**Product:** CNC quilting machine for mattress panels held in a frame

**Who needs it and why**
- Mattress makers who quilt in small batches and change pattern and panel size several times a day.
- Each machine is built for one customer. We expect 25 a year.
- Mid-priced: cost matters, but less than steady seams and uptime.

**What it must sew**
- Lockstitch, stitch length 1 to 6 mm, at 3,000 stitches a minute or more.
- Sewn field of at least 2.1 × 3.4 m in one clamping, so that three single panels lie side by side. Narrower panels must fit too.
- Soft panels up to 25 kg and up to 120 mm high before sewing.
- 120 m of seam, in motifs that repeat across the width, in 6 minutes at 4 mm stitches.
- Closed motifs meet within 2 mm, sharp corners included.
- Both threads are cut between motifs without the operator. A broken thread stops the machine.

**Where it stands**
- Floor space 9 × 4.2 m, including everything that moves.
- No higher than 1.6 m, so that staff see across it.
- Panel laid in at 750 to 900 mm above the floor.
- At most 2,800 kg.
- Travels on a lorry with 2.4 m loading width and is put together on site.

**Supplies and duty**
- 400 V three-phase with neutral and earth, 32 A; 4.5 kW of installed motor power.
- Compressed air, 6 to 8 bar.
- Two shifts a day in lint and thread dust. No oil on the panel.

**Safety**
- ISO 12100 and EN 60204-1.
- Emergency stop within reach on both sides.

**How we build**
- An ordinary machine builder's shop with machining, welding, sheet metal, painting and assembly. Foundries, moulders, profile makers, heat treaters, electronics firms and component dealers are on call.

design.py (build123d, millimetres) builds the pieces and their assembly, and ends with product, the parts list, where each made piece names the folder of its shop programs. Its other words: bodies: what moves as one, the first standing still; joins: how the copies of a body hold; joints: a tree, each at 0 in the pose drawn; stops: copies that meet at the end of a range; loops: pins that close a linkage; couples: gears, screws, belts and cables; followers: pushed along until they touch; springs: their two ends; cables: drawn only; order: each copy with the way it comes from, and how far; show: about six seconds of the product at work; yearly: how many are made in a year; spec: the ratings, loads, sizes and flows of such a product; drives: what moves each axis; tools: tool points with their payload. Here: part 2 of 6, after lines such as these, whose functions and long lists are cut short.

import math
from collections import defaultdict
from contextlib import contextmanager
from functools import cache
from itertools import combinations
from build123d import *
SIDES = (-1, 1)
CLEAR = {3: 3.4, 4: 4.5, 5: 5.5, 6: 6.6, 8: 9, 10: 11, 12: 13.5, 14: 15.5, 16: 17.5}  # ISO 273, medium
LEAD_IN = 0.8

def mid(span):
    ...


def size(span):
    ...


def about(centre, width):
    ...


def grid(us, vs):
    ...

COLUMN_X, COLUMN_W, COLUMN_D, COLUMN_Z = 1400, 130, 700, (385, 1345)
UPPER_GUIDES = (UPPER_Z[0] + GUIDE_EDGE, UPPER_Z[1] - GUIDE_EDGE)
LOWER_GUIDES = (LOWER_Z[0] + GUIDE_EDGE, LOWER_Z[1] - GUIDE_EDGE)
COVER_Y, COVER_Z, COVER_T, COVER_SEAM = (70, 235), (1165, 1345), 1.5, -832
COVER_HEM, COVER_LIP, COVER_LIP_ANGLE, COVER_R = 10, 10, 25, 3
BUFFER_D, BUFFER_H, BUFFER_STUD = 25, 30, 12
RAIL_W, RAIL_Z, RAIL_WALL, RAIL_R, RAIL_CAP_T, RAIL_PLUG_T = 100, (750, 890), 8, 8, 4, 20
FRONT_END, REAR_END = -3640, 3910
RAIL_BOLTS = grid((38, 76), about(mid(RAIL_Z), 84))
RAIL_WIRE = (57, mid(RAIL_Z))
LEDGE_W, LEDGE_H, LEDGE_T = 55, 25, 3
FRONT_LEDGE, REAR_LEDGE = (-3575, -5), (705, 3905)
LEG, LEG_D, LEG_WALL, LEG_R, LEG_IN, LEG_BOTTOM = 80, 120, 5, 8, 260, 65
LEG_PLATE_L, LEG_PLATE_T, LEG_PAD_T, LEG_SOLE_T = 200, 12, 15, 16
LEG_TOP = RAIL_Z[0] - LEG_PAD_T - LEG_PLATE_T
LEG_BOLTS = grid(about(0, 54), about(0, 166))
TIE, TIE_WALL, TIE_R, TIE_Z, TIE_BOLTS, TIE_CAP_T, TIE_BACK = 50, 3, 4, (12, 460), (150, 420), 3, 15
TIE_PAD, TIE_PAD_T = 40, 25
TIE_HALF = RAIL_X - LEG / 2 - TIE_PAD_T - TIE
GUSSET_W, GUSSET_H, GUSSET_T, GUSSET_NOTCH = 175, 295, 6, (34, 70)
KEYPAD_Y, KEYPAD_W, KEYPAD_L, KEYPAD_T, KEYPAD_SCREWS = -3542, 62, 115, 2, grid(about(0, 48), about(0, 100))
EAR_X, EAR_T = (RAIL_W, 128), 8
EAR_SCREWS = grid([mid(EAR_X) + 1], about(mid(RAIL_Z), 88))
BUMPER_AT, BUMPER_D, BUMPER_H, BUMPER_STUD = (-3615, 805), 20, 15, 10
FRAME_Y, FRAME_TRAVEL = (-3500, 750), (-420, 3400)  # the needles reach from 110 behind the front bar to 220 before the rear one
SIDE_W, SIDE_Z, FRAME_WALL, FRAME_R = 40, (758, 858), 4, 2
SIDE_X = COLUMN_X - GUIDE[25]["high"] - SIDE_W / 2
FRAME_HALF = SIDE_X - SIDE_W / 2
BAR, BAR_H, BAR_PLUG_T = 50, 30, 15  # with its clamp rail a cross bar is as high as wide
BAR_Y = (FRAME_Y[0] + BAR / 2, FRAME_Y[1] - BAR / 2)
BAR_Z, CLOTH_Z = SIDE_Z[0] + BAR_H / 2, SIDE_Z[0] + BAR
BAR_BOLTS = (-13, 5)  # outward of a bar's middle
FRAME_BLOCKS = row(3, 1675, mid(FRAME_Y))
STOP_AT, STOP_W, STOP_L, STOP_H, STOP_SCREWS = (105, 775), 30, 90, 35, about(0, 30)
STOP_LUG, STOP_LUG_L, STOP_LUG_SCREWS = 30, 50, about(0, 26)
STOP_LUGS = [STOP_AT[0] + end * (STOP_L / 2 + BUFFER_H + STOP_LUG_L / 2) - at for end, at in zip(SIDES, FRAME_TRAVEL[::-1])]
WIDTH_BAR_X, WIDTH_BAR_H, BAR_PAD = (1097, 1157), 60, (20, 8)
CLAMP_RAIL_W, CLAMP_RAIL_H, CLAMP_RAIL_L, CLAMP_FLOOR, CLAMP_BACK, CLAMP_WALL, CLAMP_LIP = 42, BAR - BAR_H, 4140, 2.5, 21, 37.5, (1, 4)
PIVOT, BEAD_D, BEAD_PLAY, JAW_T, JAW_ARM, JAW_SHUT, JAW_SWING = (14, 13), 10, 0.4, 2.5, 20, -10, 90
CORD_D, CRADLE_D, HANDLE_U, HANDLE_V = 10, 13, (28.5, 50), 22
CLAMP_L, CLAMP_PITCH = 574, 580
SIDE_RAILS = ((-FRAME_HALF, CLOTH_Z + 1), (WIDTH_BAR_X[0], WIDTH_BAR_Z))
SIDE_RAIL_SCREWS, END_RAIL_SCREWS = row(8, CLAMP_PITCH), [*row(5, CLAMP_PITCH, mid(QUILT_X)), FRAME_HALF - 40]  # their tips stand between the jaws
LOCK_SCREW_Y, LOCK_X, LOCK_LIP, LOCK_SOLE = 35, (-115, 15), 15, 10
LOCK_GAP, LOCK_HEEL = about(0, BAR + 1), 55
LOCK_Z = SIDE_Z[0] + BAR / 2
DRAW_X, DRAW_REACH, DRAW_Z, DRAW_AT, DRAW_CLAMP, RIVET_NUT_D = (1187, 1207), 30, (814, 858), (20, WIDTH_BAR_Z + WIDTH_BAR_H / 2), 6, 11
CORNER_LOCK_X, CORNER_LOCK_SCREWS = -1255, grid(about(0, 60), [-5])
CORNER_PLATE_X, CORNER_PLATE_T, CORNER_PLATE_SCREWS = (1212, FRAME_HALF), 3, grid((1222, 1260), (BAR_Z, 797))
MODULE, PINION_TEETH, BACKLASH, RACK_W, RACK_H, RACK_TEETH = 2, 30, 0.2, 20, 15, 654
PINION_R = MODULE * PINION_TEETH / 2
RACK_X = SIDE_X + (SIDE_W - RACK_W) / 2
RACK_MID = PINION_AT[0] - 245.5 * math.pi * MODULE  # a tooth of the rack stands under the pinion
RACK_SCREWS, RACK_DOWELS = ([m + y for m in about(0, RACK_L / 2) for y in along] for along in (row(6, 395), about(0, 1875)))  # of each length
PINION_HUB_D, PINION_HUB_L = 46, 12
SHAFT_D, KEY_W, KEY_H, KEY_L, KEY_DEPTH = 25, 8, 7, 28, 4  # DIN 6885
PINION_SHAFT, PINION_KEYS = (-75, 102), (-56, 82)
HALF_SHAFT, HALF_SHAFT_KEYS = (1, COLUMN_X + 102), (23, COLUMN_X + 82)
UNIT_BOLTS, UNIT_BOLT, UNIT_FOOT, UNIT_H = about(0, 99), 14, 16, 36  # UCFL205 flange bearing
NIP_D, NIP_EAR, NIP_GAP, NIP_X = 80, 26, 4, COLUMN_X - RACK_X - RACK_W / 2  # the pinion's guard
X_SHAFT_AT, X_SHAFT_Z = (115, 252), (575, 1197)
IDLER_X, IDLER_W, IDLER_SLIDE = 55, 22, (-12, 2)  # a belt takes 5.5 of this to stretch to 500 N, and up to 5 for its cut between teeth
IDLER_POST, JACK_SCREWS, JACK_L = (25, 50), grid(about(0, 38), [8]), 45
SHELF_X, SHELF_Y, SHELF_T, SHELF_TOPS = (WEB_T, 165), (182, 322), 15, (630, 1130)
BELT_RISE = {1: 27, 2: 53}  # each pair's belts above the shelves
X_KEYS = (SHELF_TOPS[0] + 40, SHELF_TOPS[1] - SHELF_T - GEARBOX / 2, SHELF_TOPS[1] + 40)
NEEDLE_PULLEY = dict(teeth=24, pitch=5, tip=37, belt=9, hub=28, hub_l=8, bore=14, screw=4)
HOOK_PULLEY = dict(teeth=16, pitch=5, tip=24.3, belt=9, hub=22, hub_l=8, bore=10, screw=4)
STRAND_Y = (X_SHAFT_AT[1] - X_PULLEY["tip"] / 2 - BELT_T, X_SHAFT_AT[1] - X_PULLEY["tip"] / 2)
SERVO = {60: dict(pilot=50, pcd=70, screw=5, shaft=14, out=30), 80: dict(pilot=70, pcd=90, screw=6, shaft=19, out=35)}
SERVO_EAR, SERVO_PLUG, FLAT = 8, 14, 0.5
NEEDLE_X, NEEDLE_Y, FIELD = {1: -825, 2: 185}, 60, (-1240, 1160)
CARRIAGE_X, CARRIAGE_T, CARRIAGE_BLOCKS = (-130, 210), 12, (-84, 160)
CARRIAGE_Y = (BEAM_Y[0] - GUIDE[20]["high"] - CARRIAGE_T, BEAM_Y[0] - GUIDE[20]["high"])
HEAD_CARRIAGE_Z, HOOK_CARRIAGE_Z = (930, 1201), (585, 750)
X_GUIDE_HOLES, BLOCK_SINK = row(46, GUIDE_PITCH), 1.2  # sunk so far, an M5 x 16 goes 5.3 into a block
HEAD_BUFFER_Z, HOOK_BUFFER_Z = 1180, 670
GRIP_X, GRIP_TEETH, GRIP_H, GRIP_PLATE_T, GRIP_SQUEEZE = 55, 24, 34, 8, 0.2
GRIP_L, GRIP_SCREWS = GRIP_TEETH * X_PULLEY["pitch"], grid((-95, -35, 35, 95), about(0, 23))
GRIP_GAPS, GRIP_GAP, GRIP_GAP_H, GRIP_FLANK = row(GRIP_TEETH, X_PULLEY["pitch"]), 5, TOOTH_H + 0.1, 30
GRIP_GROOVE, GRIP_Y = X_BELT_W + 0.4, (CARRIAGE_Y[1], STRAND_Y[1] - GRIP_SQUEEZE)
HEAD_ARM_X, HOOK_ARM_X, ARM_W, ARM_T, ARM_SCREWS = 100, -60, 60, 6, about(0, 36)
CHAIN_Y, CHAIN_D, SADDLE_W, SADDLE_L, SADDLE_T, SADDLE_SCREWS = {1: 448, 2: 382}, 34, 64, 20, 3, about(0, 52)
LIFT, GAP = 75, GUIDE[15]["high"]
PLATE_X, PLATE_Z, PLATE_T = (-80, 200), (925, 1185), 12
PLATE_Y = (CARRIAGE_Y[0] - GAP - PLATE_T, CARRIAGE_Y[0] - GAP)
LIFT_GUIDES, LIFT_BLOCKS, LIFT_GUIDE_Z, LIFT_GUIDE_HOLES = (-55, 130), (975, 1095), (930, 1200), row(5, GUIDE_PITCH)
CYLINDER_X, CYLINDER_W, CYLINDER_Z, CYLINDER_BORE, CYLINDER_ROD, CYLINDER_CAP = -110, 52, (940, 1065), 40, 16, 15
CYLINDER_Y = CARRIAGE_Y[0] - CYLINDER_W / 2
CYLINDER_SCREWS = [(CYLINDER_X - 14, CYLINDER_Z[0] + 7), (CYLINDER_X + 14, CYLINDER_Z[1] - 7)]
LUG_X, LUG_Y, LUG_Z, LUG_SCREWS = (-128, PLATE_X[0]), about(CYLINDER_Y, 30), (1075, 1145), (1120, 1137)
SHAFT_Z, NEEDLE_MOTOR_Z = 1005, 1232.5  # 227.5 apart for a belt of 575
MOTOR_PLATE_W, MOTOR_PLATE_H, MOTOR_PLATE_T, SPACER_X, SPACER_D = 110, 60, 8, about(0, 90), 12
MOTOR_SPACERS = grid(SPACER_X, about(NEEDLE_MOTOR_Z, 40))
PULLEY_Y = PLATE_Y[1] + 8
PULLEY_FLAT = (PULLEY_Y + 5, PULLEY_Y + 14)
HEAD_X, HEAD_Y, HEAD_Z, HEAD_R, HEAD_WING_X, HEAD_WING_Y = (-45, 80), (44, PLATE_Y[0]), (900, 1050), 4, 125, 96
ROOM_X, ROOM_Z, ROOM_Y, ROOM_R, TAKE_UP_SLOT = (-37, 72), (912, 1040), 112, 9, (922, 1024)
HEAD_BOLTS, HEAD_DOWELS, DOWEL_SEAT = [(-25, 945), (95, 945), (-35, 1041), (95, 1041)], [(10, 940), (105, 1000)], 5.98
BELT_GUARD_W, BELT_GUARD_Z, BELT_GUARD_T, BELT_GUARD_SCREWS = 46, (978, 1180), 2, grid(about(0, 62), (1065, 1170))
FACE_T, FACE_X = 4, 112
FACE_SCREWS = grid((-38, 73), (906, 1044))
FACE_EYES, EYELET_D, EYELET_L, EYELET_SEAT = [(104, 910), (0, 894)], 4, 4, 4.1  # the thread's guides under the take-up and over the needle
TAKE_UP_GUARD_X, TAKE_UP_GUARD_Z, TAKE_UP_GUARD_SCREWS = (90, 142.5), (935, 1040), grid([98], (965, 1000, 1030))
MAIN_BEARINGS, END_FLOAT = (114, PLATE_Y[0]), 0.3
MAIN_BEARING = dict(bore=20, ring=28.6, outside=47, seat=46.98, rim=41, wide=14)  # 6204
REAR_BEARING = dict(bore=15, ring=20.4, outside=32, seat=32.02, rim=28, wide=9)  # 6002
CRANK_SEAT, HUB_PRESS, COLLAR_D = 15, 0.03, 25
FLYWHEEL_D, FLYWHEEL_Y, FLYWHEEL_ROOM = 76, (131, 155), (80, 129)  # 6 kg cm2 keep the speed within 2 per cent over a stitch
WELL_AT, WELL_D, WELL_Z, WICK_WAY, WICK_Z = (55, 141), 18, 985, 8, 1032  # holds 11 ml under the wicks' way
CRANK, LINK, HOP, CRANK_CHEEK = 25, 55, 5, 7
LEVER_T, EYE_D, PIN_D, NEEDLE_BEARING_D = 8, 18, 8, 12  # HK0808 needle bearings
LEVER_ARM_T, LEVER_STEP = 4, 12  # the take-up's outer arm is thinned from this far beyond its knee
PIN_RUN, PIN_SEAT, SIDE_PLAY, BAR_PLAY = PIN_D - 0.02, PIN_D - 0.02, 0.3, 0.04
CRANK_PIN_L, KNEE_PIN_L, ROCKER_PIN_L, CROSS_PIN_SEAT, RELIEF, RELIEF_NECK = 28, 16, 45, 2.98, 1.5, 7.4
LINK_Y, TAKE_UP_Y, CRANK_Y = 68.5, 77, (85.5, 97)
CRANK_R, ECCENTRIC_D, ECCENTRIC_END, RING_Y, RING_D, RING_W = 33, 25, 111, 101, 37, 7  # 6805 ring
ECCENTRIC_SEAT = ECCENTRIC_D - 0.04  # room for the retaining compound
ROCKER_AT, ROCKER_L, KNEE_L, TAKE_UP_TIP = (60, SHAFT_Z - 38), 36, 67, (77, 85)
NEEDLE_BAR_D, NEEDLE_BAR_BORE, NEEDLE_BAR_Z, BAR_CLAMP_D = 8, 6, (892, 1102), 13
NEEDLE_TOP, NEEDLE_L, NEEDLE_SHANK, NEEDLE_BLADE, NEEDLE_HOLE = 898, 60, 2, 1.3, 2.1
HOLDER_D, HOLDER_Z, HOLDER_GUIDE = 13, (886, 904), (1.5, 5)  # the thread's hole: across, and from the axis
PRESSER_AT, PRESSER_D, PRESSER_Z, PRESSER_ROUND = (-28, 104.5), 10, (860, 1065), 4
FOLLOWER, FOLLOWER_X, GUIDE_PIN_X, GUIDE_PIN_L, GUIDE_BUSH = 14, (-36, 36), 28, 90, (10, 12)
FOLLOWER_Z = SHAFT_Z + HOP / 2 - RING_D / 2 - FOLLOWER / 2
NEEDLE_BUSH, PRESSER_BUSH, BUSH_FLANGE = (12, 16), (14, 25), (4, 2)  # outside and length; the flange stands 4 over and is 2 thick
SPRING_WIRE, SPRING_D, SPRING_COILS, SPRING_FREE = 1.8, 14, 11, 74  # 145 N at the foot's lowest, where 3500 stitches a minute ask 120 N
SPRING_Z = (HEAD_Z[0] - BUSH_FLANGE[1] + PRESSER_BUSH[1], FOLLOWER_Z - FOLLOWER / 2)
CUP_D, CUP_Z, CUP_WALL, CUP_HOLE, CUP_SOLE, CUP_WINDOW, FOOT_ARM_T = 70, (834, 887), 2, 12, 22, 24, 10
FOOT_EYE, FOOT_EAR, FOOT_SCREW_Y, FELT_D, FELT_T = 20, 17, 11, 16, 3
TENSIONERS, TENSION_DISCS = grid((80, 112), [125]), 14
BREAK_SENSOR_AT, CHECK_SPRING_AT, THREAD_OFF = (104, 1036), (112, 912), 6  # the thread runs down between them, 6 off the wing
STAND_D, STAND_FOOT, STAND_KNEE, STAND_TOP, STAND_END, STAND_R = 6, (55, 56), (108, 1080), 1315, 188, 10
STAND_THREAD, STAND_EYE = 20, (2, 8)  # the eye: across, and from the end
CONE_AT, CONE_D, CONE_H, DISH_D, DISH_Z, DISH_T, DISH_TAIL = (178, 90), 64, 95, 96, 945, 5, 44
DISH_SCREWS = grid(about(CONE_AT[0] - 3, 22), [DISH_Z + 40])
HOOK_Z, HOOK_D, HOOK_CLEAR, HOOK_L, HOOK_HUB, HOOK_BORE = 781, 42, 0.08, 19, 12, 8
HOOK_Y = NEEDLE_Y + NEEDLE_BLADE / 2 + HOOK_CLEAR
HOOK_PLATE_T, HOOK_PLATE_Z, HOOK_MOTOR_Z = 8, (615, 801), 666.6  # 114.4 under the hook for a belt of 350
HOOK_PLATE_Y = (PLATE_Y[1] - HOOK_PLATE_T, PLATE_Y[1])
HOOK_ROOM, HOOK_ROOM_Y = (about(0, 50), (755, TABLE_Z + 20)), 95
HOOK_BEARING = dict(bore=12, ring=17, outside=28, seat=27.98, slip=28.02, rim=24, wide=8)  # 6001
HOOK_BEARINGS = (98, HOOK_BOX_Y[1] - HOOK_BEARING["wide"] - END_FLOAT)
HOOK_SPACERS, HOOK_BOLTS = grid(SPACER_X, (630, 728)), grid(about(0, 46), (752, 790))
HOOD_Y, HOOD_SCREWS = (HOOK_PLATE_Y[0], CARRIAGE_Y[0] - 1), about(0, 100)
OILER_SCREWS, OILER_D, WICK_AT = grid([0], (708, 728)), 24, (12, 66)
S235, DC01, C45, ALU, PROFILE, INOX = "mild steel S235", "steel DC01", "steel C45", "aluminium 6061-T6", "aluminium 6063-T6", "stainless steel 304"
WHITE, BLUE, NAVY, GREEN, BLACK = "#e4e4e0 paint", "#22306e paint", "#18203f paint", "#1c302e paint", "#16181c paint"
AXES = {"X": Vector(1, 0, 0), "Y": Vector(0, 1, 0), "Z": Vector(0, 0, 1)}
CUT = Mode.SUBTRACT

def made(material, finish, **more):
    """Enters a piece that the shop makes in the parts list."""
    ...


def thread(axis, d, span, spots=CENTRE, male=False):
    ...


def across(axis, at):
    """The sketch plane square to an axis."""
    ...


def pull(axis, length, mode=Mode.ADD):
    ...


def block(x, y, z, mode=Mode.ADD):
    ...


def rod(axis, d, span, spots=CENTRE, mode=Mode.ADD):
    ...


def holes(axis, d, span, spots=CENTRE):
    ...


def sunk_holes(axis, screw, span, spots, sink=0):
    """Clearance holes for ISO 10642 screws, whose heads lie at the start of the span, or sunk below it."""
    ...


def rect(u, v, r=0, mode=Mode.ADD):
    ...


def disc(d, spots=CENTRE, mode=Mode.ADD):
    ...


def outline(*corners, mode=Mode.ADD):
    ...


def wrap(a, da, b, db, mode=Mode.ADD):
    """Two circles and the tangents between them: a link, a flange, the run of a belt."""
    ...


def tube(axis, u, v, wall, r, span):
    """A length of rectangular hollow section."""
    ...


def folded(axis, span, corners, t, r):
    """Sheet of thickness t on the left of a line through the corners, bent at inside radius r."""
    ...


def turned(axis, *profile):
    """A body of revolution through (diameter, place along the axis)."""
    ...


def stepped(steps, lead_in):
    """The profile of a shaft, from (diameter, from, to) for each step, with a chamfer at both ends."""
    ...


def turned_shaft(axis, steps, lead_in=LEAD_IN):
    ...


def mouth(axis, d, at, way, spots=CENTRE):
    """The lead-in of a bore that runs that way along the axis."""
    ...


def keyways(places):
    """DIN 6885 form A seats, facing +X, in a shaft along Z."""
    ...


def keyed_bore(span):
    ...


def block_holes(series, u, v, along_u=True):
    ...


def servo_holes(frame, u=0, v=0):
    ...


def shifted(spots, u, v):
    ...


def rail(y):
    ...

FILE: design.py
@made(S235, WHITE)
def make_front_rail():
    with BuildPart() as p:
        rail((FRONT_END + RAIL_CAP_T, 0))
        holes("Z", 15, about(0, size(RAIL_Z)), [(0, KEYPAD_Y)])  # keypad lead above, drain below
        holes("Z", 3, about(0, size(RAIL_Z)), shifted(KEYPAD_SCREWS, 0, KEYPAD_Y))  # one rail serves either side
        holes("X", 6, (-RAIL_W / 2, 0), grid([BUMPER_AT[0]], about(0, 2 * (mid(RAIL_Z) - BUMPER_AT[1]))))
    return p.part


@made(S235, WHITE)
def make_rear_rail():
    with BuildPart() as p:
        rail((COLUMN_D, REAR_END - RAIL_CAP_T))
    return p.part


@made(S235, WHITE)
def make_rail_plug():
    t, origin = about(0, RAIL_PLUG_T), (-RAIL_W / 2, -mid(RAIL_Z))
    with BuildPart() as p:
        block(about(0, RAIL_W - 2 * RAIL_WALL), t, about(0, size(RAIL_Z) - 2 * RAIL_WALL))
        holes("Y", 12, t, shifted(RAIL_BOLTS, *origin))
        holes("Y", 15, t, shifted([RAIL_WIRE], *origin))
    return p.part


@made(S235, WHITE)
def make_rail_cap():
    with BuildPart() as p:
        with BuildSketch(across("Y", -RAIL_CAP_T / 2)):
            RectangleRounded(RAIL_W, size(RAIL_Z), RAIL_R)
        pull("Y", RAIL_CAP_T)
    return p.part


@made(S235, WHITE)
def make_rail_ear():
    with BuildPart() as p:
        block(EAR_X, about(0, EAR_T), (RAIL_Z[0] + RAIL_R, RAIL_Z[1] - RAIL_R))
        holes("Y", CLEAR[8], about(0, EAR_T), EAR_SCREWS)
    return p.part


@made(S235, "zinc steel")
def make_stop_block():
    with BuildPart() as p:
        block(about(0, STOP_L), about(0, STOP_W), (0, STOP_H))
        holes("Z", 8, (0, STOP_H), grid(STOP_SCREWS, [0]))
        for end in SIDES:
            holes("X", 6, (end * STOP_L / 2, end * (STOP_L / 2 - BUFFER_STUD - 4)), [(0, STOP_H / 2)])
    return p.part


@made(S235, "zinc steel")
def make_stop_lug():
    """Meets a buffer at the end of the frame's travel, and is the home sensor's steel flag."""
    with BuildPart() as p:
        block(about(0, STOP_LUG_L), about(0, STOP_LUG), (0, STOP_LUG))
        holes("Z", 8, (0, STOP_LUG), grid(STOP_LUG_SCREWS, [0]))
    return p.part


def angle(w, h, t, length):
    """Angle section along Y, its heel on the origin and its legs toward +X and +Z."""
    block((0, w), about(0, length), (0, t))
    block((0, t), about(0, length), (0, h))


@made(S235, WHITE)
def make_front_ledge():
    with BuildPart() as p:
        angle(LEDGE_W, LEDGE_H, LEDGE_T, size(FRONT_LEDGE))
    return p.part


@made(S235, WHITE)
def make_rear_ledge():
    with BuildPart() as p:
        angle(LEDGE_W, LEDGE_H, LEDGE_T, size(REAR_LEDGE))
    return p.part


@made(S235, WHITE)
def make_leg_pad():
    with BuildPart() as p:
        block(about(0, LEG + 4), about(0, LEG_PLATE_L), (0, LEG_PAD_T))
        holes("Z", 10, (0, LEG_PAD_T), LEG_BOLTS)
    return p.part


@made(S235, WHITE)
def make_leg_plate():
    with BuildPart() as p:
        block(about(0, LEG + 4), about(0, LEG_PLATE_L), (0, LEG_PLATE_T))
        holes("Z", CLEAR[10], (0, LEG_PLATE_T), LEG_BOLTS)
    return p.part


@made(S235, WHITE)
def make_leg():
    with BuildPart() as p:
        tube("Z", about(0, LEG), about(0, LEG_D), LEG_WALL, LEG_R, (LEG_BOTTOM + LEG_SOLE_T, LEG_TOP))
    return p.part


@made(S235, WHITE)
def make_leg_sole():
    with BuildPart() as p:
        with BuildSketch():
            RectangleRounded(LEG, LEG_D, LEG_R)
        extrude(amount=LEG_SOLE_T)
        holes("Z", 16, (0, LEG_SOLE_T))
    return p.part


@made(S235, WHITE)
def make_tie_pad():
    t = about(0, TIE_PAD_T)
    with BuildPart() as p:
        block(t, about(0, TIE_PAD), about(0, TIE_PAD))
        holes("X", 10, t)
    return p.part


@made(S235, WHITE)
def make_tie_bar():
    with BuildPart() as p:
        tube("X", about(0, TIE), about(0, TIE), TIE_WALL, TIE_R, about(0, 2 * TIE_HALF))
        holes("Z", 5.5, (-TIE / 2, 0))  # vent
    return p.part


@made(S235, WHITE)
def make_tie_post():
    with BuildPart() as p:
        tube("Z", about(0, TIE), about(0, TIE), TIE_WALL, TIE_R, (TIE_Z[0], TIE_Z[1] - TIE_CAP_T))
        holes("X", CLEAR[10], (0, TIE), grid([0], TIE_BOLTS))
        holes("X", 18, (-TIE, 0), grid([0], TIE_BOLTS))  # the screws' heads pass this wall
    return p.part


@made(S235, WHITE)
def make_tie_cap():
    with BuildPart() as p:
        with BuildSketch():
            RectangleRounded(TIE, TIE, TIE_R)
        extrude(amount=TIE_CAP_T)
    return p.part


@made(S235, WHITE)
def make_gusset():
    with BuildPart() as p:
        with BuildSketch(across("Y", -GUSSET_T / 2)):
            outline((0, GUSSET_NOTCH[1]), (-GUSSET_NOTCH[0], 0), (-GUSSET_W, 0), (-GUSSET_W, 5), (-5, GUSSET_H), (0, GUSSET_H))
        pull("Y", GUSSET_T)
    return p.part


# ======== Cloth frame ========
def bar_bolts(end):
    return [(BAR_Y[end > 0] + end * y, BAR_Z) for y in BAR_BOLTS]


LUG_BOLTS = [(at + y, STOP_AT[1]) for at in STOP_LUGS for y in STOP_LUG_SCREWS]


def frame_side(s):
    inner, outer = (0, -s * SIDE_W / 2), (0, s * SIDE_W / 2)
    blocks = [h for y in FRAME_BLOCKS for h in block_holes(25, y, mid(RAIL_Z))]
    corners, clamps = bar_bolts(-1) + bar_bolts(1), [(mid(FRAME_Y) + y, SIDE_RAILS[0][1] + PIVOT[1]) for y in SIDE_RAIL_SCREWS]
    rack, dowels = ([(s * (RACK_X - SIDE_X), RACK_MID + y) for y in places] for places in (RACK_SCREWS, RACK_DOWELS))
    tube("Y", about(0, SIDE_W), SIDE_Z, FRAME_WALL, FRAME_R, FRAME_Y)
    for spots, screw, seat, way, way_d in ((blocks, 6, outer, inner, 11.5), (LUG_BOLTS, 8, outer, inner, 14), (corners, 8, inner, outer, 14), (clamps, 5, inner, outer, 9.5)):
        holes("X", CLEAR[screw], seat, spots)
        holes("X", way_d, way, spots)  # the way for the screws' heads and the driver
    holes("Z", CLEAR[5], (mid(SIDE_Z), SIDE_Z[1]), rack)
    holes("Z", 9.5, (SIDE_Z[0], mid(SIDE_Z)), rack)
    holes("Z", 6, (mid(SIDE_Z), SIDE_Z[1]), dowels)


@made(PROFILE, BLUE)
def make_left_side():
    with BuildPart() as p:
        frame_side(-1)
    return p.part


@made(PROFILE, BLUE)
def make_right_side():
    with BuildPart() as p:
        frame_side(1)
    return p.part


def cross_bar(s):
    rail_screws = grid(END_RAIL_SCREWS, [s * (BAR / 2 - PIVOT[0])])
    tube("X", about(0, BAR), about(0, BAR_H), FRAME_WALL, FRAME_R, about(0, 2 * FRAME_HALF))
    holes("Z", CLEAR[5], (0, BAR_H / 2), rail_screws)
    holes("Z", 9.5, (-BAR_H / 2, 0), rail_screws)
    holes("Y", 4, (0, s * BAR / 2), shifted(CORNER_LOCK_SCREWS, CORNER_LOCK_X, LOCK_Z - BAR_Z))


@made(PROFILE, BLUE)
def make_front_bar():
    with BuildPart() as p:
        cross_bar(-1)
        holes("Y", 4, (-BAR / 2, 0), [(x, 0) for x, z in CORNER_PLATE_SCREWS if z == BAR_Z])
    return p.part


@made(PROFILE, BLUE)
def make_rear_bar():
    with BuildPart() as p:
        cross_bar(1)
    return p.part


@made(ALU, BLUE)
def make_bar_plug():
    t = about(0, BAR_PLUG_T)
    with BuildPart() as p:
        block(t, about(0, BAR - 2 * FRAME_WALL), about(0, BAR_H - 2 * FRAME_WALL))
        holes("X", 8, t, grid(BAR_BOLTS, [0]))
    return p.part


@made("aluminium 5052-H32", BLUE)
def make_corner_plate():
    """Ties the front clamp rail to its bar beyond the last jaw."""
    t = (FRAME_Y[0] - CORNER_PLATE_T, FRAME_Y[0])
    with BuildPart() as p:
        with BuildSketch(across("Y", t[0])):
            rect(CORNER_PLATE_X, (SIDE_Z[0], CLOTH_Z), 3)
            disc(CLEAR[4], CORNER_PLATE_SCREWS, CUT)
        pull("Y", CORNER_PLATE_T)
    return p.part


@made(PROFILE, BLUE)
def make_width_bar():
    """Slides on the backs of the end clamp rails, over their shut jaws, to any panel's width; the controller keeps the needles 70 from its clamps.

    For the full field it is taken off, and its clamp rail goes onto the right side.
    """
    w = size(WIDTH_BAR_X)
    with BuildPart() as p:
        tube("Y", about(0, w), (0, WIDTH_BAR_H), FRAME_WALL, FRAME_R, about(0, size(FRAME_Y)))
        holes("X", CLEAR[5], (-w / 2, 0), grid(SIDE_RAIL_SCREWS, [PIVOT[1]]))
        holes("X", 9.5, (0, w / 2), grid(SIDE_RAIL_SCREWS, [PIVOT[1]]))
        holes("X", RIVET_NUT_D, (0, w / 2), grid(about(0, size(FRAME_Y) - 2 * DRAW_AT[0]), [WIDTH_BAR_H / 2]))
        holes("Z", CLEAR[8], (0, WIDTH_BAR_H), grid([0], about(0, size(BAR_Y) - 2 * LOCK_SCREW_Y)))
    return p.part


@made(PROFILE, BLUE)
def make_bar_pad():
    """Under the width bar: one slides on the clamp rail, one takes the lock jaw's heel."""
    with BuildPart() as p:
        block(about(0, size(WIDTH_BAR_X) - 2 * FRAME_R), about(0, BAR_PAD[0]), (0, BAR_PAD[1]))
    return p.part


JAW_AT = Pos(*PIVOT) * Rot(0, 0, JAW_SHUT)  # a shut jaw's arm lies along X


def clamp_rail(length, wall_axis, screws):
    """An extrusion along X: a socket for the jaws' beads, whose lips are their stops, and a wall with a lip for their cords."""
    (lip, lip_h), top = CLAMP_LIP, CLAMP_RAIL_H
    with BuildSketch() as section:
        rect((0, CLAMP_BACK), (0, top))
        disc(BEAD_D + BEAD_PLAY, [PIVOT], CUT)
        with Locations(JAW_AT):
            rect((-JAW_T / 2, JAW_ARM), (-JAW_T / 2, JAW_ARM), mode=CUT)
        outline((0, 0), (CLAMP_RAIL_W, 0), (CLAMP_RAIL_W, top), (CLAMP_WALL - lip, top), (CLAMP_WALL - lip, top - lip_h + lip), (CLAMP_WALL, top - lip_h),
                (CLAMP_WALL, CLAMP_FLOOR), (0, CLAMP_FLOOR))
        fillet(section.vertices().filter_by(lambda v: v.X > CLAMP_BACK and v.Y > top - lip), 1.5)
    extrude(across("X", -length / 2) * section.sketch, amount=length, dir=AXES["X"])
    depth, at = PIVOT if wall_axis == "Y" else PIVOT[::-1]
    holes(wall_axis, 5, (0, depth), grid(screws, [at]))


@made(PROFILE, BLUE)
def make_clamp_rail():
    with BuildPart() as p:
        clamp_rail(CLAMP_RAIL_L, "Y", SIDE_RAIL_SCREWS)
    return p.part


@made(PROFILE, BLUE)
def make_front_clamp_rail():
    with BuildPart() as p:
        clamp_rail(2 * FRAME_HALF, "Z", END_RAIL_SCREWS)
        holes("Y", 4, (0, 8), [(x, z - SIDE_Z[0] - BAR_H) for x, z in CORNER_PLATE_SCREWS if z > BAR_Z])
    return p.part


@made(PROFILE, BLUE)
def make_rear_clamp_rail():
    with BuildPart() as p:
        clamp_rail(2 * FRAME_HALF, "Z", [-x for x in END_RAIL_SCREWS])
    return p.part


@made(PROFILE, NAVY)
def make_cloth_clamp():
    """A hinged jaw. Pushed down, its cord draws the panel's rim over the rail's wall and goes past centre under the lip; lifted by its handle, it stands open."""
    with BuildPart() as p:
        with BuildSketch(across("X", -CLAMP_L / 2)):
            with Locations(JAW_AT):
                disc(CRADLE_D, [(JAW_ARM, 0)])
                rect((JAW_ARM - 0.5, 2 * JAW_ARM), about(0, CRADLE_D), mode=CUT)
                rect((0, JAW_ARM - CORD_D / 2), about(0, JAW_T))
            disc(BEAD_D, [PIVOT])
            rect((HANDLE_U[0], HANDLE_U[0] + JAW_T), (PIVOT[1], HANDLE_V))
            rect(HANDLE_U, (HANDLE_V, HANDLE_V + JAW_T))
            with Locations(JAW_AT):
                disc(CORD_D, [(JAW_ARM, 0)], CUT)
        pull("X", CLAMP_L)
    return p.part


@made(ALU, NAVY)
def make_lock_jaw():
    """Strap clamp: the knob draws it up under the cross bar, with its heel on the width bar's pad."""
    with BuildPart() as p:
        block(LOCK_X, (-BAR / 2 - LOCK_LIP, LOCK_HEEL), (-BAR / 2 - LOCK_SOLE, BAR / 2))
        block(LOCK_X, LOCK_GAP, about(0, BAR), CUT)
        holes("Z", 8, (BAR / 2 - 30, BAR / 2), grid((0, sum(LOCK_X)), [LOCK_SCREW_Y]))  # one for each cross bar
    return p.part


@made(ALU, NAVY)
def make_draw_block():
    """Is clamped on a cross bar beside the width bar. Its draw knob pulls that bar up to 28 outward, and so stretches the panel."""
    x = about(0, size(DRAW_X))
    with BuildPart() as p:
        block(x, (-LOCK_LIP, DRAW_REACH), (SIDE_Z[0] - LOCK_SOLE, DRAW_Z[1]))
        block(x, (-0.5, DRAW_REACH), (SIDE_Z[0], DRAW_Z[0]), CUT)
        holes("X", CLEAR[8], x, [DRAW_AT])
        holes("Z", 8, DRAW_Z, [(0, DRAW_CLAMP)])
    return p.part


# ======== Shafts and belt drives ========
def keyed_shaft(span, keys):
    turned_shaft("Z", [(SHAFT_D, *span)])
    keyways(keys)


@made(C45, "steel")
def make_pinion_shaft():
    with BuildPart() as p:
        keyed_shaft(PINION_SHAFT, PINION_KEYS)
    return p.part


@made(C45, "steel")
def make_half_shaft():
    with BuildPart() as p:
        keyed_shaft(HALF_SHAFT, HALF_SHAFT_KEYS)
    return p.part


@made(C45, "steel")
def make_vertical_shaft():
    with BuildPart() as p:
        keyed_shaft(X_SHAFT_Z, X_KEYS)
    return p.part


@made(C45, "steel")
def make_pinion():
    base, tip, root = PINION_R * math.cos(math.radians(20)), PINION_R + MODULE, PINION_R - 1.25 * MODULE
    involute = lambda r: math.tan(a := math.acos(min(base / r, 1))) - a
    half = lambda r: (math.pi * MODULE - 2 * BACKLASH) / 4 / PINION_R + involute(PINION_R) - involute(r)
    polar = lambda r, a: (r * math.cos(a), r * math.sin(a))
    radii, step = [base + (tip - base) * k / 4 for k in range(5)], 2 * math.pi / PINION_TEETH
    with BuildPart() as p:
        with BuildSketch(across("Z", -RACK_W / 2)):
            with BuildLine():
                for a in (k * step for k in range(PINION_TEETH)):
                    for s in SIDES:
                        Line(polar(root, a + s * half(base)), polar(base, a + s * half(base)))
                        Spline(*[polar(r, a + s * half(r)) for r in radii])
                    ThreePointArc(polar(tip, a - half(tip)), polar(tip, a), polar(tip, a + half(tip)))
                    ThreePointArc(polar(root, a + half(base)), polar(root, a + step / 2), polar(root, a + step - half(base)))
            make_face()
        extrude(amount=RACK_W, dir=AXES["Z"])
        rod("Z", PINION_HUB_D, (RACK_W / 2, RACK_W / 2 + PINION_HUB_L))
        keyed_bore((-RACK_W / 2, RACK_W / 2 + PINION_HUB_L))
        holes("Y", 6, (0, PINION_HUB_D), [(0, (RACK_W + PINION_HUB_L) / 2)])
    return p.part


def sleeve(d, bore, length):
    rod("Z", d, (0, length))
    holes("Z", bore, (0, length))


@made(ALU, "aluminium")
def make_pinion_guard():
    """Lies close round the teeth and reaches down to the rack, so that no finger gets into the mesh."""
    low = MODULE + NIP_GAP - PINION_R
    with BuildPart() as p:
        with BuildSketch(across("X", -RACK_W / 2)):
            for y in UNIT_BOLTS:
                wrap((0, 0), NIP_D, (y, 0), NIP_EAR)
            rect(about(0, size(UNIT_BOLTS) + NIP_EAR), (low, 0))
            rect(about(0, 2 * NIP_D), (-NIP_D, low), mode=CUT)
            disc(2 * (PINION_R + MODULE) + NIP_GAP, mode=CUT)
        pull("X", RACK_W)
        holes("X", CLEAR[UNIT_BOLT], about(0, RACK_W), grid(UNIT_BOLTS, [0]))
    return p.part


@made("free-cutting steel 11SMnPb30", "zinc steel")
def make_guard_post():
    with BuildPart() as p:
        sleeve(NIP_EAR, 14.5, NIP_X - UNIT_FOOT)
    return p.part


def idler_post(pair):
    """Two jack screws bear on the column's web and draw it outward, with its idler."""
    x, z = about(0, IDLER_POST[0]), (0, BELT_RISE[pair] - IDLER_W / 2)
    block(x, about(0, IDLER_POST[1]), z)
    holes("Z", 12.5, z)
    holes("X", 6, x, JACK_SCREWS)


@made(S235, "zinc steel")
def make_low_idler_post():
    with BuildPart() as p:
        idler_post(1)
    return p.part


@made(S235, "zinc steel")
def make_high_idler_post():
    with BuildPart() as p:
        idler_post(2)
    return p.part


@made(ALU, "aluminium")
def make_belt_clamp():
    with BuildPart() as p:
        block(about(0, GRIP_L), GRIP_Y, about(0, GRIP_H))
        block(about(0, GRIP_L), STRAND_Y, about(0, GRIP_GROOVE), CUT)
        holes("Y", CLEAR[4], GRIP_Y, GRIP_SCREWS)
    return p.part


@made(S235, "zinc steel")
def make_belt_plate():
    """Its gaps take the AT10 teeth of both belt ends."""
    top = GRIP_GAP / 2 + GRIP_GAP_H * math.tan(math.radians(GRIP_FLANK))
    with BuildPart() as p:
        with BuildSketch(across("Z", -GRIP_H / 2)):
            rect(about(0, GRIP_L), (0, GRIP_PLATE_T))
            with Locations(*grid(GRIP_GAPS, [0])):
                outline((-top, 0), (top, 0), (GRIP_GAP / 2, GRIP_GAP_H), (-GRIP_GAP / 2, GRIP_GAP_H), mode=CUT)
        pull("Z", GRIP_H)
        holes("Y", 4, (0, GRIP_PLATE_T), GRIP_SCREWS)
    return p.part


# ======== Carriages ========
def carriage(z, guides, shelf, arm_x, arm_edge, buffer_z):
    block(CARRIAGE_X, CARRIAGE_Y, z)
    sunk_holes("Y", 5, CARRIAGE_Y, [h for x in CARRIAGE_BLOCKS for at in guides for h in block_holes(20, x, at)], BLOCK_SINK)
    sunk_holes("Y", 4, CARRIAGE_Y, [h for rise in BELT_RISE.values() for h in shifted(GRIP_SCREWS, GRIP_X + grip_offset(rise), shelf + rise)])
    holes("Z", 5, about(arm_edge, 2 * 18), [(arm_x + x, mid(CARRIAGE_Y)) for x in ARM_SCREWS])
    holes("X", 6, (CARRIAGE_X[1] - 16, CARRIAGE_X[1]), [(mid(CARRIAGE_Y), buffer_z)])


def grip_offset(rise):
    """The two belts' clamp holes are staggered, so that one plate serves either pair."""
    return 0 if rise == BELT_RISE[1] else 15


@made(ALU, BLACK)
def make_head_carriage():
    with BuildPart() as p:
        carriage(HEAD_CARRIAGE_Z, UPPER_GUIDES, SHELF_TOPS[1], HEAD_ARM_X, HEAD_CARRIAGE_Z[1], HEAD_BUFFER_Z)
        holes("Y", 4, CARRIAGE_Y, grid(LIFT_GUIDES, [mid(LIFT_GUIDE_Z) + z for z in LIFT_GUIDE_HOLES]))
        holes("Y", 5, CARRIAGE_Y, CYLINDER_SCREWS)
    return p.part

@made(ALU, BLACK)
def make_hook_carriage():
    with BuildPart() as p:
        carriage(HOOK_CARRIAGE_Z, LOWER_GUIDES, SHELF_TOPS[0], HOOK_ARM_X, HOOK_CARRIAGE_Z[0], HOOK_BUFFER_Z)
        block(about(0, MOTOR_PLATE_W), CARRIAGE_Y, (HOOK_CARRIAGE_Z[1], HOOK_PLATE_Z[1]))  # closes the hook belt's hood
        holes("Y", 6, CARRIAGE_Y, HOOK_SPACERS)
    return p.part


def chain_arm(pair):
    with BuildSketch() as plan:
        rect(about(0, ARM_W), (CARRIAGE_Y[0] - 2, CHAIN_Y[pair] + SADDLE_W / 2), 4)
    extrude(plan.sketch, amount=ARM_T)
    holes("Z", CLEAR[5], (0, ARM_T), grid(ARM_SCREWS, [mid(CARRIAGE_Y)]))
    holes("Z", 4, (0, ARM_T), [(0, CHAIN_Y[pair] + y) for y in SADDLE_SCREWS])


@made(S235, "zinc steel")
def make_long_chain_arm():
    with BuildPart() as p:
        chain_arm(1)
    return p.part


@made(S235, "zinc steel")
def make_short_chain_arm():
    with BuildPart() as p:
        chain_arm(2)
    return p.part


@made(ALU, BLACK)
def make_lift_lug():
    with BuildPart() as p:
        block(LUG_X, LUG_Y, LUG_Z)
        holes("Z", 12, (LUG_Z[0], LUG_Z[0] + 22), [(CYLINDER_X, CYLINDER_Y)])
        holes("X", CLEAR[6], LUG_X, grid([mid(PLATE_Y)], LUG_SCREWS))
    return p.part


# ======== Head ========
@made(ALU, WHITE)
def make_head_plate():
    with BuildPart() as p:
        with BuildSketch(across("Y", PLATE_Y[0])):
            rect(PLATE_X, PLATE_Z, 4)
            rect(about(0, MOTOR_PLATE_W), (PLATE_Z[1] - 20, NEEDLE_MOTOR_Z + MOTOR_PLATE_H / 2), 4)
            disc(REAR_BEARING["rim"], [(0, SHAFT_Z)], CUT)
        pull("Y", PLATE_T)
        holes("Y", REAR_BEARING["seat"], (PLATE_Y[0], PLATE_Y[0] + REAR_BEARING["wide"] + END_FLOAT), [(0, SHAFT_Z)])
        mouth("Y", REAR_BEARING["seat"], PLATE_Y[0], 1, [(0, SHAFT_Z)])
        holes("Y", 6.02, PLATE_Y, HEAD_DOWELS)
        holes("Y", 4, PLATE_Y, BELT_GUARD_SCREWS)
        sunk_holes("Y", 4, PLATE_Y, [h for x, z in grid(LIFT_GUIDES, LIFT_BLOCKS) for h in block_holes(15, x, z)])
        sunk_holes("Y", 6, PLATE_Y[::-1], HEAD_BOLTS)
        holes("Y", 6, PLATE_Y, MOTOR_SPACERS)
        holes("Y", 5, PLATE_Y, DISH_SCREWS)
        holes("X", 6, (PLATE_X[0], PLATE_X[0] + 20), grid([mid(PLATE_Y)], LUG_SCREWS))
    return p.part


@made(ALU, "aluminium")
def make_motor_plate():
    t = (0, MOTOR_PLATE_T)
    with BuildPart() as p:
        with BuildSketch(across("Y", 0)):
            RectangleRounded(MOTOR_PLATE_W, MOTOR_PLATE_H, 4)
            disc(SERVO[60]["pilot"] + 0.4, mode=CUT)
        pull("Y", MOTOR_PLATE_T)
        holes("Y", 5, t, servo_holes(60))
        holes("Y", 7.5, t, shifted(MOTOR_SPACERS, 0, -NEEDLE_MOTOR_Z))  # their play tensions the belt
    return p.part


@made(ALU, "aluminium")
def make_plate_spacer():
    with BuildPart() as p:
        sleeve(SPACER_D, CLEAR[6], GAP)
    return p.part


@made("PA12", "black plastic")
def make_belt_guard():
    """Shuts the needle belt in from the sides and from below, between head plate and carriage."""
    (z0, z1), t, outside = BELT_GUARD_Z, BELT_GUARD_T, BELT_GUARD_W + 2 * BELT_GUARD_T
    with BuildPart() as p:
        with BuildSketch(across("Y", PLATE_Y[1])):
            for w, mode in ((outside, Mode.ADD), (BELT_GUARD_W, CUT)):
                disc(w, [(0, z0 + outside / 2)], mode)
                rect(about(0, w), (z0 + outside / 2, z1), mode=mode)
        pull("Y", GAP - 1.5)
        for x, z in BELT_GUARD_SCREWS:
            block((math.copysign(outside / 2, x), math.copysign(abs(x) + 5, x)), (PLATE_Y[1], PLATE_Y[1] + 2 * t), about(z, 20))
        holes("Y", CLEAR[4], (PLATE_Y[1], PLATE_Y[1] + 2 * t), BELT_GUARD_SCREWS)
    return p.part


@made(ALU, WHITE, threads=thread("Z", STAND_D, (HEAD_Z[1], ROOM_Z[1]), [STAND_FOOT]))
def make_head_housing():
    with BuildPart() as p:
        with BuildSketch(across("Y", HEAD_Y[0])):
            rect((HEAD_X[0], HEAD_WING_X), HEAD_Z, HEAD_R)
        pull("Y", size(HEAD_Y))
        block((HEAD_X[1], HEAD_WING_X), (HEAD_Y[0], HEAD_WING_Y), HEAD_Z, CUT)
        with BuildSketch(across("Y", HEAD_Y[0])):
            rect(ROOM_X, ROOM_Z, ROOM_R)
        pull("Y", ROOM_Y - HEAD_Y[0], CUT)
        block((ROOM_X[1] - 1, HEAD_X[1]), (HEAD_Y[0], HEAD_WING_Y), TAKE_UP_SLOT, CUT)
        holes("Y", MAIN_BEARING["rim"], (ROOM_Y, HEAD_Y[1]), [(0, SHAFT_Z)])
        holes("Y", MAIN_BEARING["seat"], (MAIN_BEARINGS[0], HEAD_Y[1]), [(0, SHAFT_Z)])
        holes("Y", FLYWHEEL_ROOM[0], (FLYWHEEL_ROOM[1], HEAD_Y[1]), [(0, SHAFT_Z)])
        mouth("Y", MAIN_BEARING["seat"], FLYWHEEL_ROOM[1], -1, [(0, SHAFT_Z)])
        holes("Y", DOWEL_SEAT, (HEAD_Y[1] - 14, HEAD_Y[1]), HEAD_DOWELS)
        holes("Z", WELL_D, (WELL_Z, HEAD_Z[1]), [WELL_AT])
        holes("Y", WICK_WAY, (ROOM_Y, WELL_AT[1]), [(WELL_AT[0], WICK_Z)])
        holes("Z", PIN_SEAT, (HEAD_Z[0], ROOM_Z[0]), [(GUIDE_PIN_X, PRESSER_AT[1])])
        holes("Y", PIN_SEAT, (ROOM_Y, HEAD_Y[1]), [ROCKER_AT])
        holes("Y", 6, (HEAD_Y[1] - 20, HEAD_Y[1]), HEAD_BOLTS)
        holes("Y", 4, (HEAD_Y[0], HEAD_Y[0] + 14), FACE_SCREWS)
        holes("Y", 6, (HEAD_WING_Y, HEAD_WING_Y + 14), [BREAK_SENSOR_AT, CHECK_SPRING_AT])
        for d, at in ((NEEDLE_BUSH[0], (0, NEEDLE_Y)), (PRESSER_BUSH[0], PRESSER_AT)):
            holes("Z", d, HEAD_Z, [at])
            for z, way in zip(HEAD_Z, (1, -1)):
                mouth("Z", d, z, way, [at])
        holes("Z", 6, (HEAD_Z[1] - 16, HEAD_Z[1]), TENSIONERS)
        holes("Z", STAND_D, (ROOM_Z[1], HEAD_Z[1]), [STAND_FOOT])
    return p.part


@made("aluminium 5052-H32", WHITE)
def make_face_plate():
    """Closes the head and carries two thread eyelets. The finger holds the thread's tail."""
    with BuildPart() as p:
        with BuildSketch(across("Y", 0)):
            rect((HEAD_X[0], FACE_X), HEAD_Z, HEAD_R)
            wrap((FACE_X - 8, 936), 12, (FACE_X + 44, 912), 18)
            wrap((0, HEAD_Z[0] + 10), 18, FACE_EYES[1], 12)
            disc(CLEAR[4], FACE_SCREWS, CUT)
            for x in (20, 55):  # vents
                wrap((x - 8, 926), 5, (x + 12, 926), 5, CUT)
            disc(5, grid([45], (965, 1000, 1030)), CUT)
        pull("Y", FACE_T)
        holes("Y", EYELET_SEAT, (0, FACE_T), FACE_EYES)
        holes("Y", 4, (0, FACE_T), TAKE_UP_GUARD_SCREWS)
    return p.part


TAKE_UP_GUARD_FOLD = [(TAKE_UP_GUARD_X[0], HEAD_Y[0] - FACE_T - COVER_T), (TAKE_UP_GUARD_X[1], HEAD_Y[0] - FACE_T - COVER_T), (TAKE_UP_GUARD_X[1], HEAD_WING_Y + 12)]


@made("aluminium 5052-H32", WHITE)
def make_take_up_guard():
    """Goes round the take-up lever's whole swing. Its X stands upright in the machine."""
    y = TAKE_UP_GUARD_FOLD[0][1]
    with BuildPart() as p:
        folded("X", TAKE_UP_GUARD_Z, TAKE_UP_GUARD_FOLD, COVER_T, COVER_R)
        holes("Z", CLEAR[4], (y, y + COVER_T), [(z, x) for x, z in TAKE_UP_GUARD_SCREWS])
    return p.part


def flat(d, span):
    block((d / 2 - FLAT, d), span, about(0, d), CUT)


PULLEY_STEP, MAIN_COLLAR = PULLEY_Y - 6.5, (MAIN_BEARINGS[0] + MAIN_BEARING["wide"], FLYWHEEL_Y[0])
MAIN_STEPS = [(CRANK_SEAT, CRANK_Y[0] + 0.5, ECCENTRIC_END), (MAIN_BEARING["bore"], ECCENTRIC_END, MAIN_COLLAR[0]), (COLLAR_D, *MAIN_COLLAR),
              (MAIN_BEARING["bore"], MAIN_COLLAR[1], MAIN_BEARINGS[1]), (REAR_BEARING["bore"], MAIN_BEARINGS[1], PULLEY_STEP), (NEEDLE_PULLEY["bore"], PULLEY_STEP, PULLEY_FLAT[1])]
HOOK_COLLAR = (HOOK_BEARINGS[0] + HOOK_BEARING["wide"], HOOK_BEARINGS[1])
HOOK_STEPS = [(HOOK_BORE, HOOK_Y + HOOK_L + 1, HOOK_ROOM_Y), (HOOK_BEARING["bore"], HOOK_ROOM_Y, HOOK_COLLAR[0]), (16, *HOOK_COLLAR),
              (HOOK_BEARING["bore"], HOOK_COLLAR[1], PULLEY_STEP), (HOOK_PULLEY["bore"], PULLEY_STEP, PULLEY_FLAT[1])]


@made("alloy steel 42CrMo4", "steel")
def make_main_shaft():
    with BuildPart() as p:
        turned_shaft("Y", MAIN_STEPS)
        flat(CRANK_SEAT, CRANK_Y)
        flat(NEEDLE_PULLEY["bore"], PULLEY_FLAT)
    return p.part


@made(C45, "blackened steel")
def make_flywheel():
    bore = MAIN_BEARING["bore"] - HUB_PRESS
    with BuildPart() as p:
        sleeve(FLYWHEEL_D, bore, size(FLYWHEEL_Y))
        mouth("Z", bore, 0, 1)
    return p.part


@made("alloy steel 42CrMo4", "blackened steel")
def make_crank():
    with BuildPart() as p:
        with BuildSketch(across("Y", CRANK_Y[0])):
            disc(2 * CRANK_R)
            rect(about(0, 2 * CRANK_R), (CRANK_CHEEK, CRANK_R), mode=CUT)
            edge = math.sqrt(CRANK_R ** 2 - CRANK_CHEEK ** 2)
            touch = math.atan2(CRANK_CHEEK - CRANK, edge) + math.acos(PIN_D / math.hypot(edge, CRANK - CRANK_CHEEK))
            outline((-edge, CRANK_CHEEK), (edge, CRANK_CHEEK), *[(s * PIN_D * math.cos(touch), CRANK + PIN_D * math.sin(touch)) for s in (1, -1)])
            disc(2 * PIN_D, [(0, CRANK)])
        pull("Y", size(CRANK_Y))
        rod("Y", ECCENTRIC_SEAT, (CRANK_Y[1], ECCENTRIC_END), [(0, HOP / 2)])
        holes("Y", CRANK_SEAT - HUB_PRESS, (CRANK_Y[0], ECCENTRIC_END))  # pressed on; the set screw times it
        holes("Y", PIN_SEAT, CRANK_Y, [(0, CRANK)])
        holes("X", 6, (0, CRANK_R), [(mid(CRANK_Y), 0)])
    return p.part


@made("aluminium 7075-T6", "aluminium")
def make_needle_link():
    with BuildPart() as p:
        with BuildSketch(across("Y", 0)):
            disc(EYE_D, [(0, 0), (LINK, 0)])
            rect((0, LINK), about(0, 10))
        pull("Y", LEVER_T)
        holes("Y", NEEDLE_BEARING_D, (0, LEVER_T), [(0, 0), (LINK, 0)])
    return p.part


@made("aluminium 7075-T6", "aluminium")
def make_take_up_lever():
    """Origin on the crank pin, X toward the knee."""
    knee = (KNEE_L, 0)
    with BuildPart() as p:
        with BuildSketch(across("Y", 0)):
            disc(EYE_D, [(0, 0), knee])
            rect((0, KNEE_L), about(0, 10))
            wrap(knee, 12, TAKE_UP_TIP, 9)
        pull("Y", LEVER_T)
        holes("Y", NEEDLE_BEARING_D, (0, LEVER_T), [(0, 0), knee])
        block(about(KNEE_L, 2 * EYE_D), (LEVER_ARM_T, LEVER_T), (LEVER_STEP, TAKE_UP_TIP[1] + EYE_D), CUT)
        holes("Y", EYELET_SEAT, (0, LEVER_ARM_T), [TAKE_UP_TIP])
    return p.part


@made("aluminium 7075-T6", "aluminium")
def make_take_up_rocker():
    with BuildPart() as p:
        with BuildSketch(across("Y", 0)):
            wrap((0, 0), EYE_D, (ROCKER_L, 0), 15)
        pull("Y", LEVER_T)
        holes("Y", NEEDLE_BEARING_D, (0, LEVER_T))
        holes("Y", PIN_SEAT, (0, LEVER_T), [(ROCKER_L, 0)])
    return p.part


WRIST_STEPS = [(BAR_CLAMP_D, -9, LINK_Y - NEEDLE_Y - SIDE_PLAY), (PIN_RUN, LINK_Y - NEEDLE_Y - SIDE_PLAY, LINK_Y - NEEDLE_Y + LEVER_T)]
NEEDLE_BAR_STEPS = [(NEEDLE_BAR_D - BAR_PLAY, *NEEDLE_BAR_Z)]
HOLDER_STEPS, BAR_LEAD_IN = [(HOLDER_D, HOLDER_Z[0], NEEDLE_BAR_Z[0]), (NEEDLE_BAR_BORE - 0.05, NEEDLE_BAR_Z[0], HOLDER_Z[1])], 0.3


@made("brass C360", "brass")
def make_rocker_collar():
    with BuildPart() as p:
        sleeve(14, PIN_D + 0.1, ROOM_Y - CRANK_Y[0] - LEVER_T - SIDE_PLAY)
    return p.part


@made("bearing steel 100Cr6", "steel")
def make_bar_clamp():
    d, front, shoulder = WRIST_STEPS[0]
    with BuildPart() as p:
        with BuildSketch():
            outline((0, front), *[(at / 2, y) for at, y in stepped(WRIST_STEPS, LEAD_IN)], (0, WRIST_STEPS[1][2]))
            disc(RELIEF, [((RELIEF_NECK + RELIEF) / 2, shoulder + RELIEF / 2)], CUT)  # the grinding wheel's run-out
        revolve(axis=Axis.Y)
        holes("Z", NEEDLE_BAR_D, about(0, d))
        holes("Y", 5, (front, 0))
    return p.part


@made("bearing steel 100Cr6", "steel")
def make_needle_bar():
    """A hardened tube: with holder, clamp and link end 65 g go up and down, and load the bushes with 1.5 MPa m/s at full speed."""
    with BuildPart() as p:
        turned_shaft("Z", NEEDLE_BAR_STEPS, BAR_LEAD_IN)
        holes("Z", NEEDLE_BAR_BORE, NEEDLE_BAR_Z)
    return p.part


@made(C45, "blackened steel")
def make_needle_holder():
    z = (HOLDER_Z[0], NEEDLE_BAR_Z[0])
    with BuildPart() as p:
        turned("Z", (0, z[0]), (HOLDER_D, z[0]), *stepped(HOLDER_STEPS, BAR_LEAD_IN)[2:], (0, HOLDER_Z[1]))
        holes("Z", NEEDLE_HOLE, (z[0], NEEDLE_TOP))  # takes a system 794 shank
        holes("Z", HOLDER_GUIDE[0], z, [(0, -HOLDER_GUIDE[1])])
        holes("X", 3, (0, HOLDER_D), [(0, mid(z))])
    return p.part


@made("hardened shaft steel", "steel")
def make_presser_bar():
    with BuildPart() as p:
        rod("Z", PRESSER_D - BAR_PLAY, PRESSER_Z)
        fillet(p.edges().sort_by(Axis.Z)[0], PRESSER_ROUND)  # glides on thick panels; the foot's arm at its lowest still grips 6 of its 10
        chamfer(p.edges().sort_by(Axis.Z)[-1], LEAD_IN)
        holes("Y", CROSS_PIN_SEAT, about(0, PRESSER_D), [(0, FOLLOWER_Z)])
    return p.part


@made(C45, "blackened steel")
def make_follower():
    """Its far end slides on the guide pin, which keeps the presser bar from turning."""
    side = about(0, FOLLOWER)
    with BuildPart() as p:
        block(FOLLOWER_X, side, side)
        holes("Z", PRESSER_D, side, [(PRESSER_AT[0], 0)])
        holes("Z", GUIDE_BUSH[0], side, [(GUIDE_PIN_X, 0)])
        holes("Y", CROSS_PIN_SEAT, side, [(PRESSER_AT[0], 0)])
    return p.part


@made("spring steel", "steel")
def make_presser_spring():
    with BuildPart() as p:
        sleeve(SPRING_D, SPRING_D - 2 * SPRING_WIRE, size(SPRING_Z))
    return p.part


@made("aluminium 5052-H32", BLACK)
def make_cup_foot():
    """Its black PTFE coat glides on the ticking."""
    r, high, w = CUP_D / 2, size(CUP_Z), CUP_WALL
    bowl = r - CUP_SOLE / 2
    with BuildPart() as p:
        with BuildSketch(Plane.XZ):
            with BuildLine():
                Polyline((r, bowl), (r, high), (r - w, high), (r - w, bowl))
                RadiusArc((r - w, bowl), (CUP_SOLE / 2, w), bowl - w)
                Polyline((CUP_SOLE / 2, w), (CUP_HOLE / 2, w), (CUP_HOLE / 2, 0), (CUP_SOLE / 2, 0))
                RadiusArc((CUP_SOLE / 2, 0), (r, bowl), -bowl)
            make_face()
        revolve(axis=Axis.Z)
        holes("Y", CUP_WINDOW, about(0, CUP_D), [(0, 34)])
    return p.part


@made("aluminium 5052-H32", BLACK)
def make_foot_arm():
    """Its slit eye clamps the presser bar. It stands at its highest, and is set up to 17 lower to press a panel harder."""
    x, y = PRESSER_AT[0], PRESSER_AT[1] - NEEDLE_Y
    screw = [(y + FOOT_SCREW_Y, FOOT_ARM_T / 2)]
    with BuildPart() as p:
        with BuildSketch():
            wrap((0, 0), CUP_D + 10, (x, y), FOOT_EYE)
            rect(about(x, FOOT_EYE), (y, y + FOOT_EAR))
            disc(CUP_D + 0.2, mode=CUT)
            disc(PRESSER_D, [(x, y)], CUT)
            rect(about(x, 2), (y, y + FOOT_EAR), mode=CUT)
        extrude(amount=FOOT_ARM_T)
        holes("X", CLEAR[5], (x - FOOT_EYE / 2, x), screw)
        holes("X", 5, (x, x + FOOT_EYE / 2), screw)
    return p.part


@made(INOX, "stainless steel", threads=thread("Z", STAND_D, (ROOM_Z[1], ROOM_Z[1] + STAND_THREAD), [STAND_FOOT], male=True))
def make_thread_stand():
    (x0, y), (x1, z1) = STAND_FOOT, STAND_KNEE
    with BuildPart() as p:
        with BuildLine() as path:
            FilletPolyline((x0, y, ROOM_Z[1]), (x0, y, z1), (x1, y, z1), (x1, y, STAND_TOP), (STAND_END, y, STAND_TOP), radius=STAND_R)
        with BuildSketch(across("Z", ROOM_Z[1])):
            disc(STAND_D, [STAND_FOOT])
        sweep(path=path.line)
        holes("Z", STAND_EYE[0], about(STAND_TOP, STAND_D), [(STAND_END - STAND_EYE[1], y)])
    return p.part


DISH_FOLD = [(CONE_AT[1], DISH_Z), (PLATE_Y[0], DISH_Z), (PLATE_Y[0], DISH_SCREWS[0][1] + 10)]


@made(S235, BLACK)
def make_cone_dish():
    with BuildPart() as p:
        folded("X", about(mid([x for x, _ in DISH_SCREWS]), DISH_TAIL), DISH_FOLD, DISH_T, DISH_T)
        rod("Z", DISH_D, (DISH_Z, DISH_Z + DISH_T), [CONE_AT])
        block((0, TAKE_UP_GUARD_X[1] + 1), about(CONE_AT[1], DISH_D), (DISH_Z, DISH_Z + DISH_T), CUT)  # room for the take-up's guard
        holes("Y", CLEAR[5], (PLATE_Y[0] - DISH_T, PLATE_Y[0]), DISH_SCREWS)
        holes("Z", 5, (DISH_Z, DISH_Z + DISH_T), [CONE_AT])
    return p.part


# ======== Hook unit ========
@made(ALU, "aluminium")
def make_hook_plate():
    with BuildPart() as p:
        with BuildSketch(across("Y", HOOK_PLATE_Y[0])):
            rect(about(0, MOTOR_PLATE_W), HOOK_PLATE_Z, 4)
            disc(SERVO[60]["pilot"] + 0.4, [(0, HOOK_MOTOR_Z)], CUT)
            disc(HOOK_BEARING["rim"], [(0, HOOK_Z)], CUT)
        pull("Y", HOOK_PLATE_T)
        holes("Y", 5, HOOK_PLATE_Y, servo_holes(60, 0, HOOK_MOTOR_Z))
        holes("Y", 7.5, HOOK_PLATE_Y, HOOK_SPACERS)  # their play centres the hook under the needle
        sunk_holes("Y", 6, HOOK_PLATE_Y[::-1], HOOK_BOLTS)
        holes("Y", 4, HOOK_PLATE_Y, OILER_SCREWS)
        for s in SIDES:
            holes("X", 4, (s * (MOTOR_PLATE_W / 2 - 12), s * MOTOR_PLATE_W / 2), shifted(grid([0], HOOD_SCREWS), mid(HOOK_PLATE_Y), mid(HOOK_PLATE_Z)))
    return p.part


HOOD_FOLD = [(1 - MOTOR_PLATE_W / 2, size(HOOK_PLATE_Z) / 2), (MOTOR_PLATE_W / 2, size(HOOK_PLATE_Z) / 2), (MOTOR_PLATE_W / 2, 1 - size(HOOK_PLATE_Z) / 2)]


@made(INOX, "stainless steel")
def make_belt_hood():
    """Two of these go round the hook plate and shut the belt in."""
    with BuildPart() as p:
        folded("X", (0, size(HOOD_Y)), HOOD_FOLD, COVER_T, COVER_R)
        holes("Y", CLEAR[4], about(MOTOR_PLATE_W / 2, 2 * COVER_T), grid([size(HOOD_Y) - HOOK_PLATE_T / 2], HOOD_SCREWS))
    return p.part
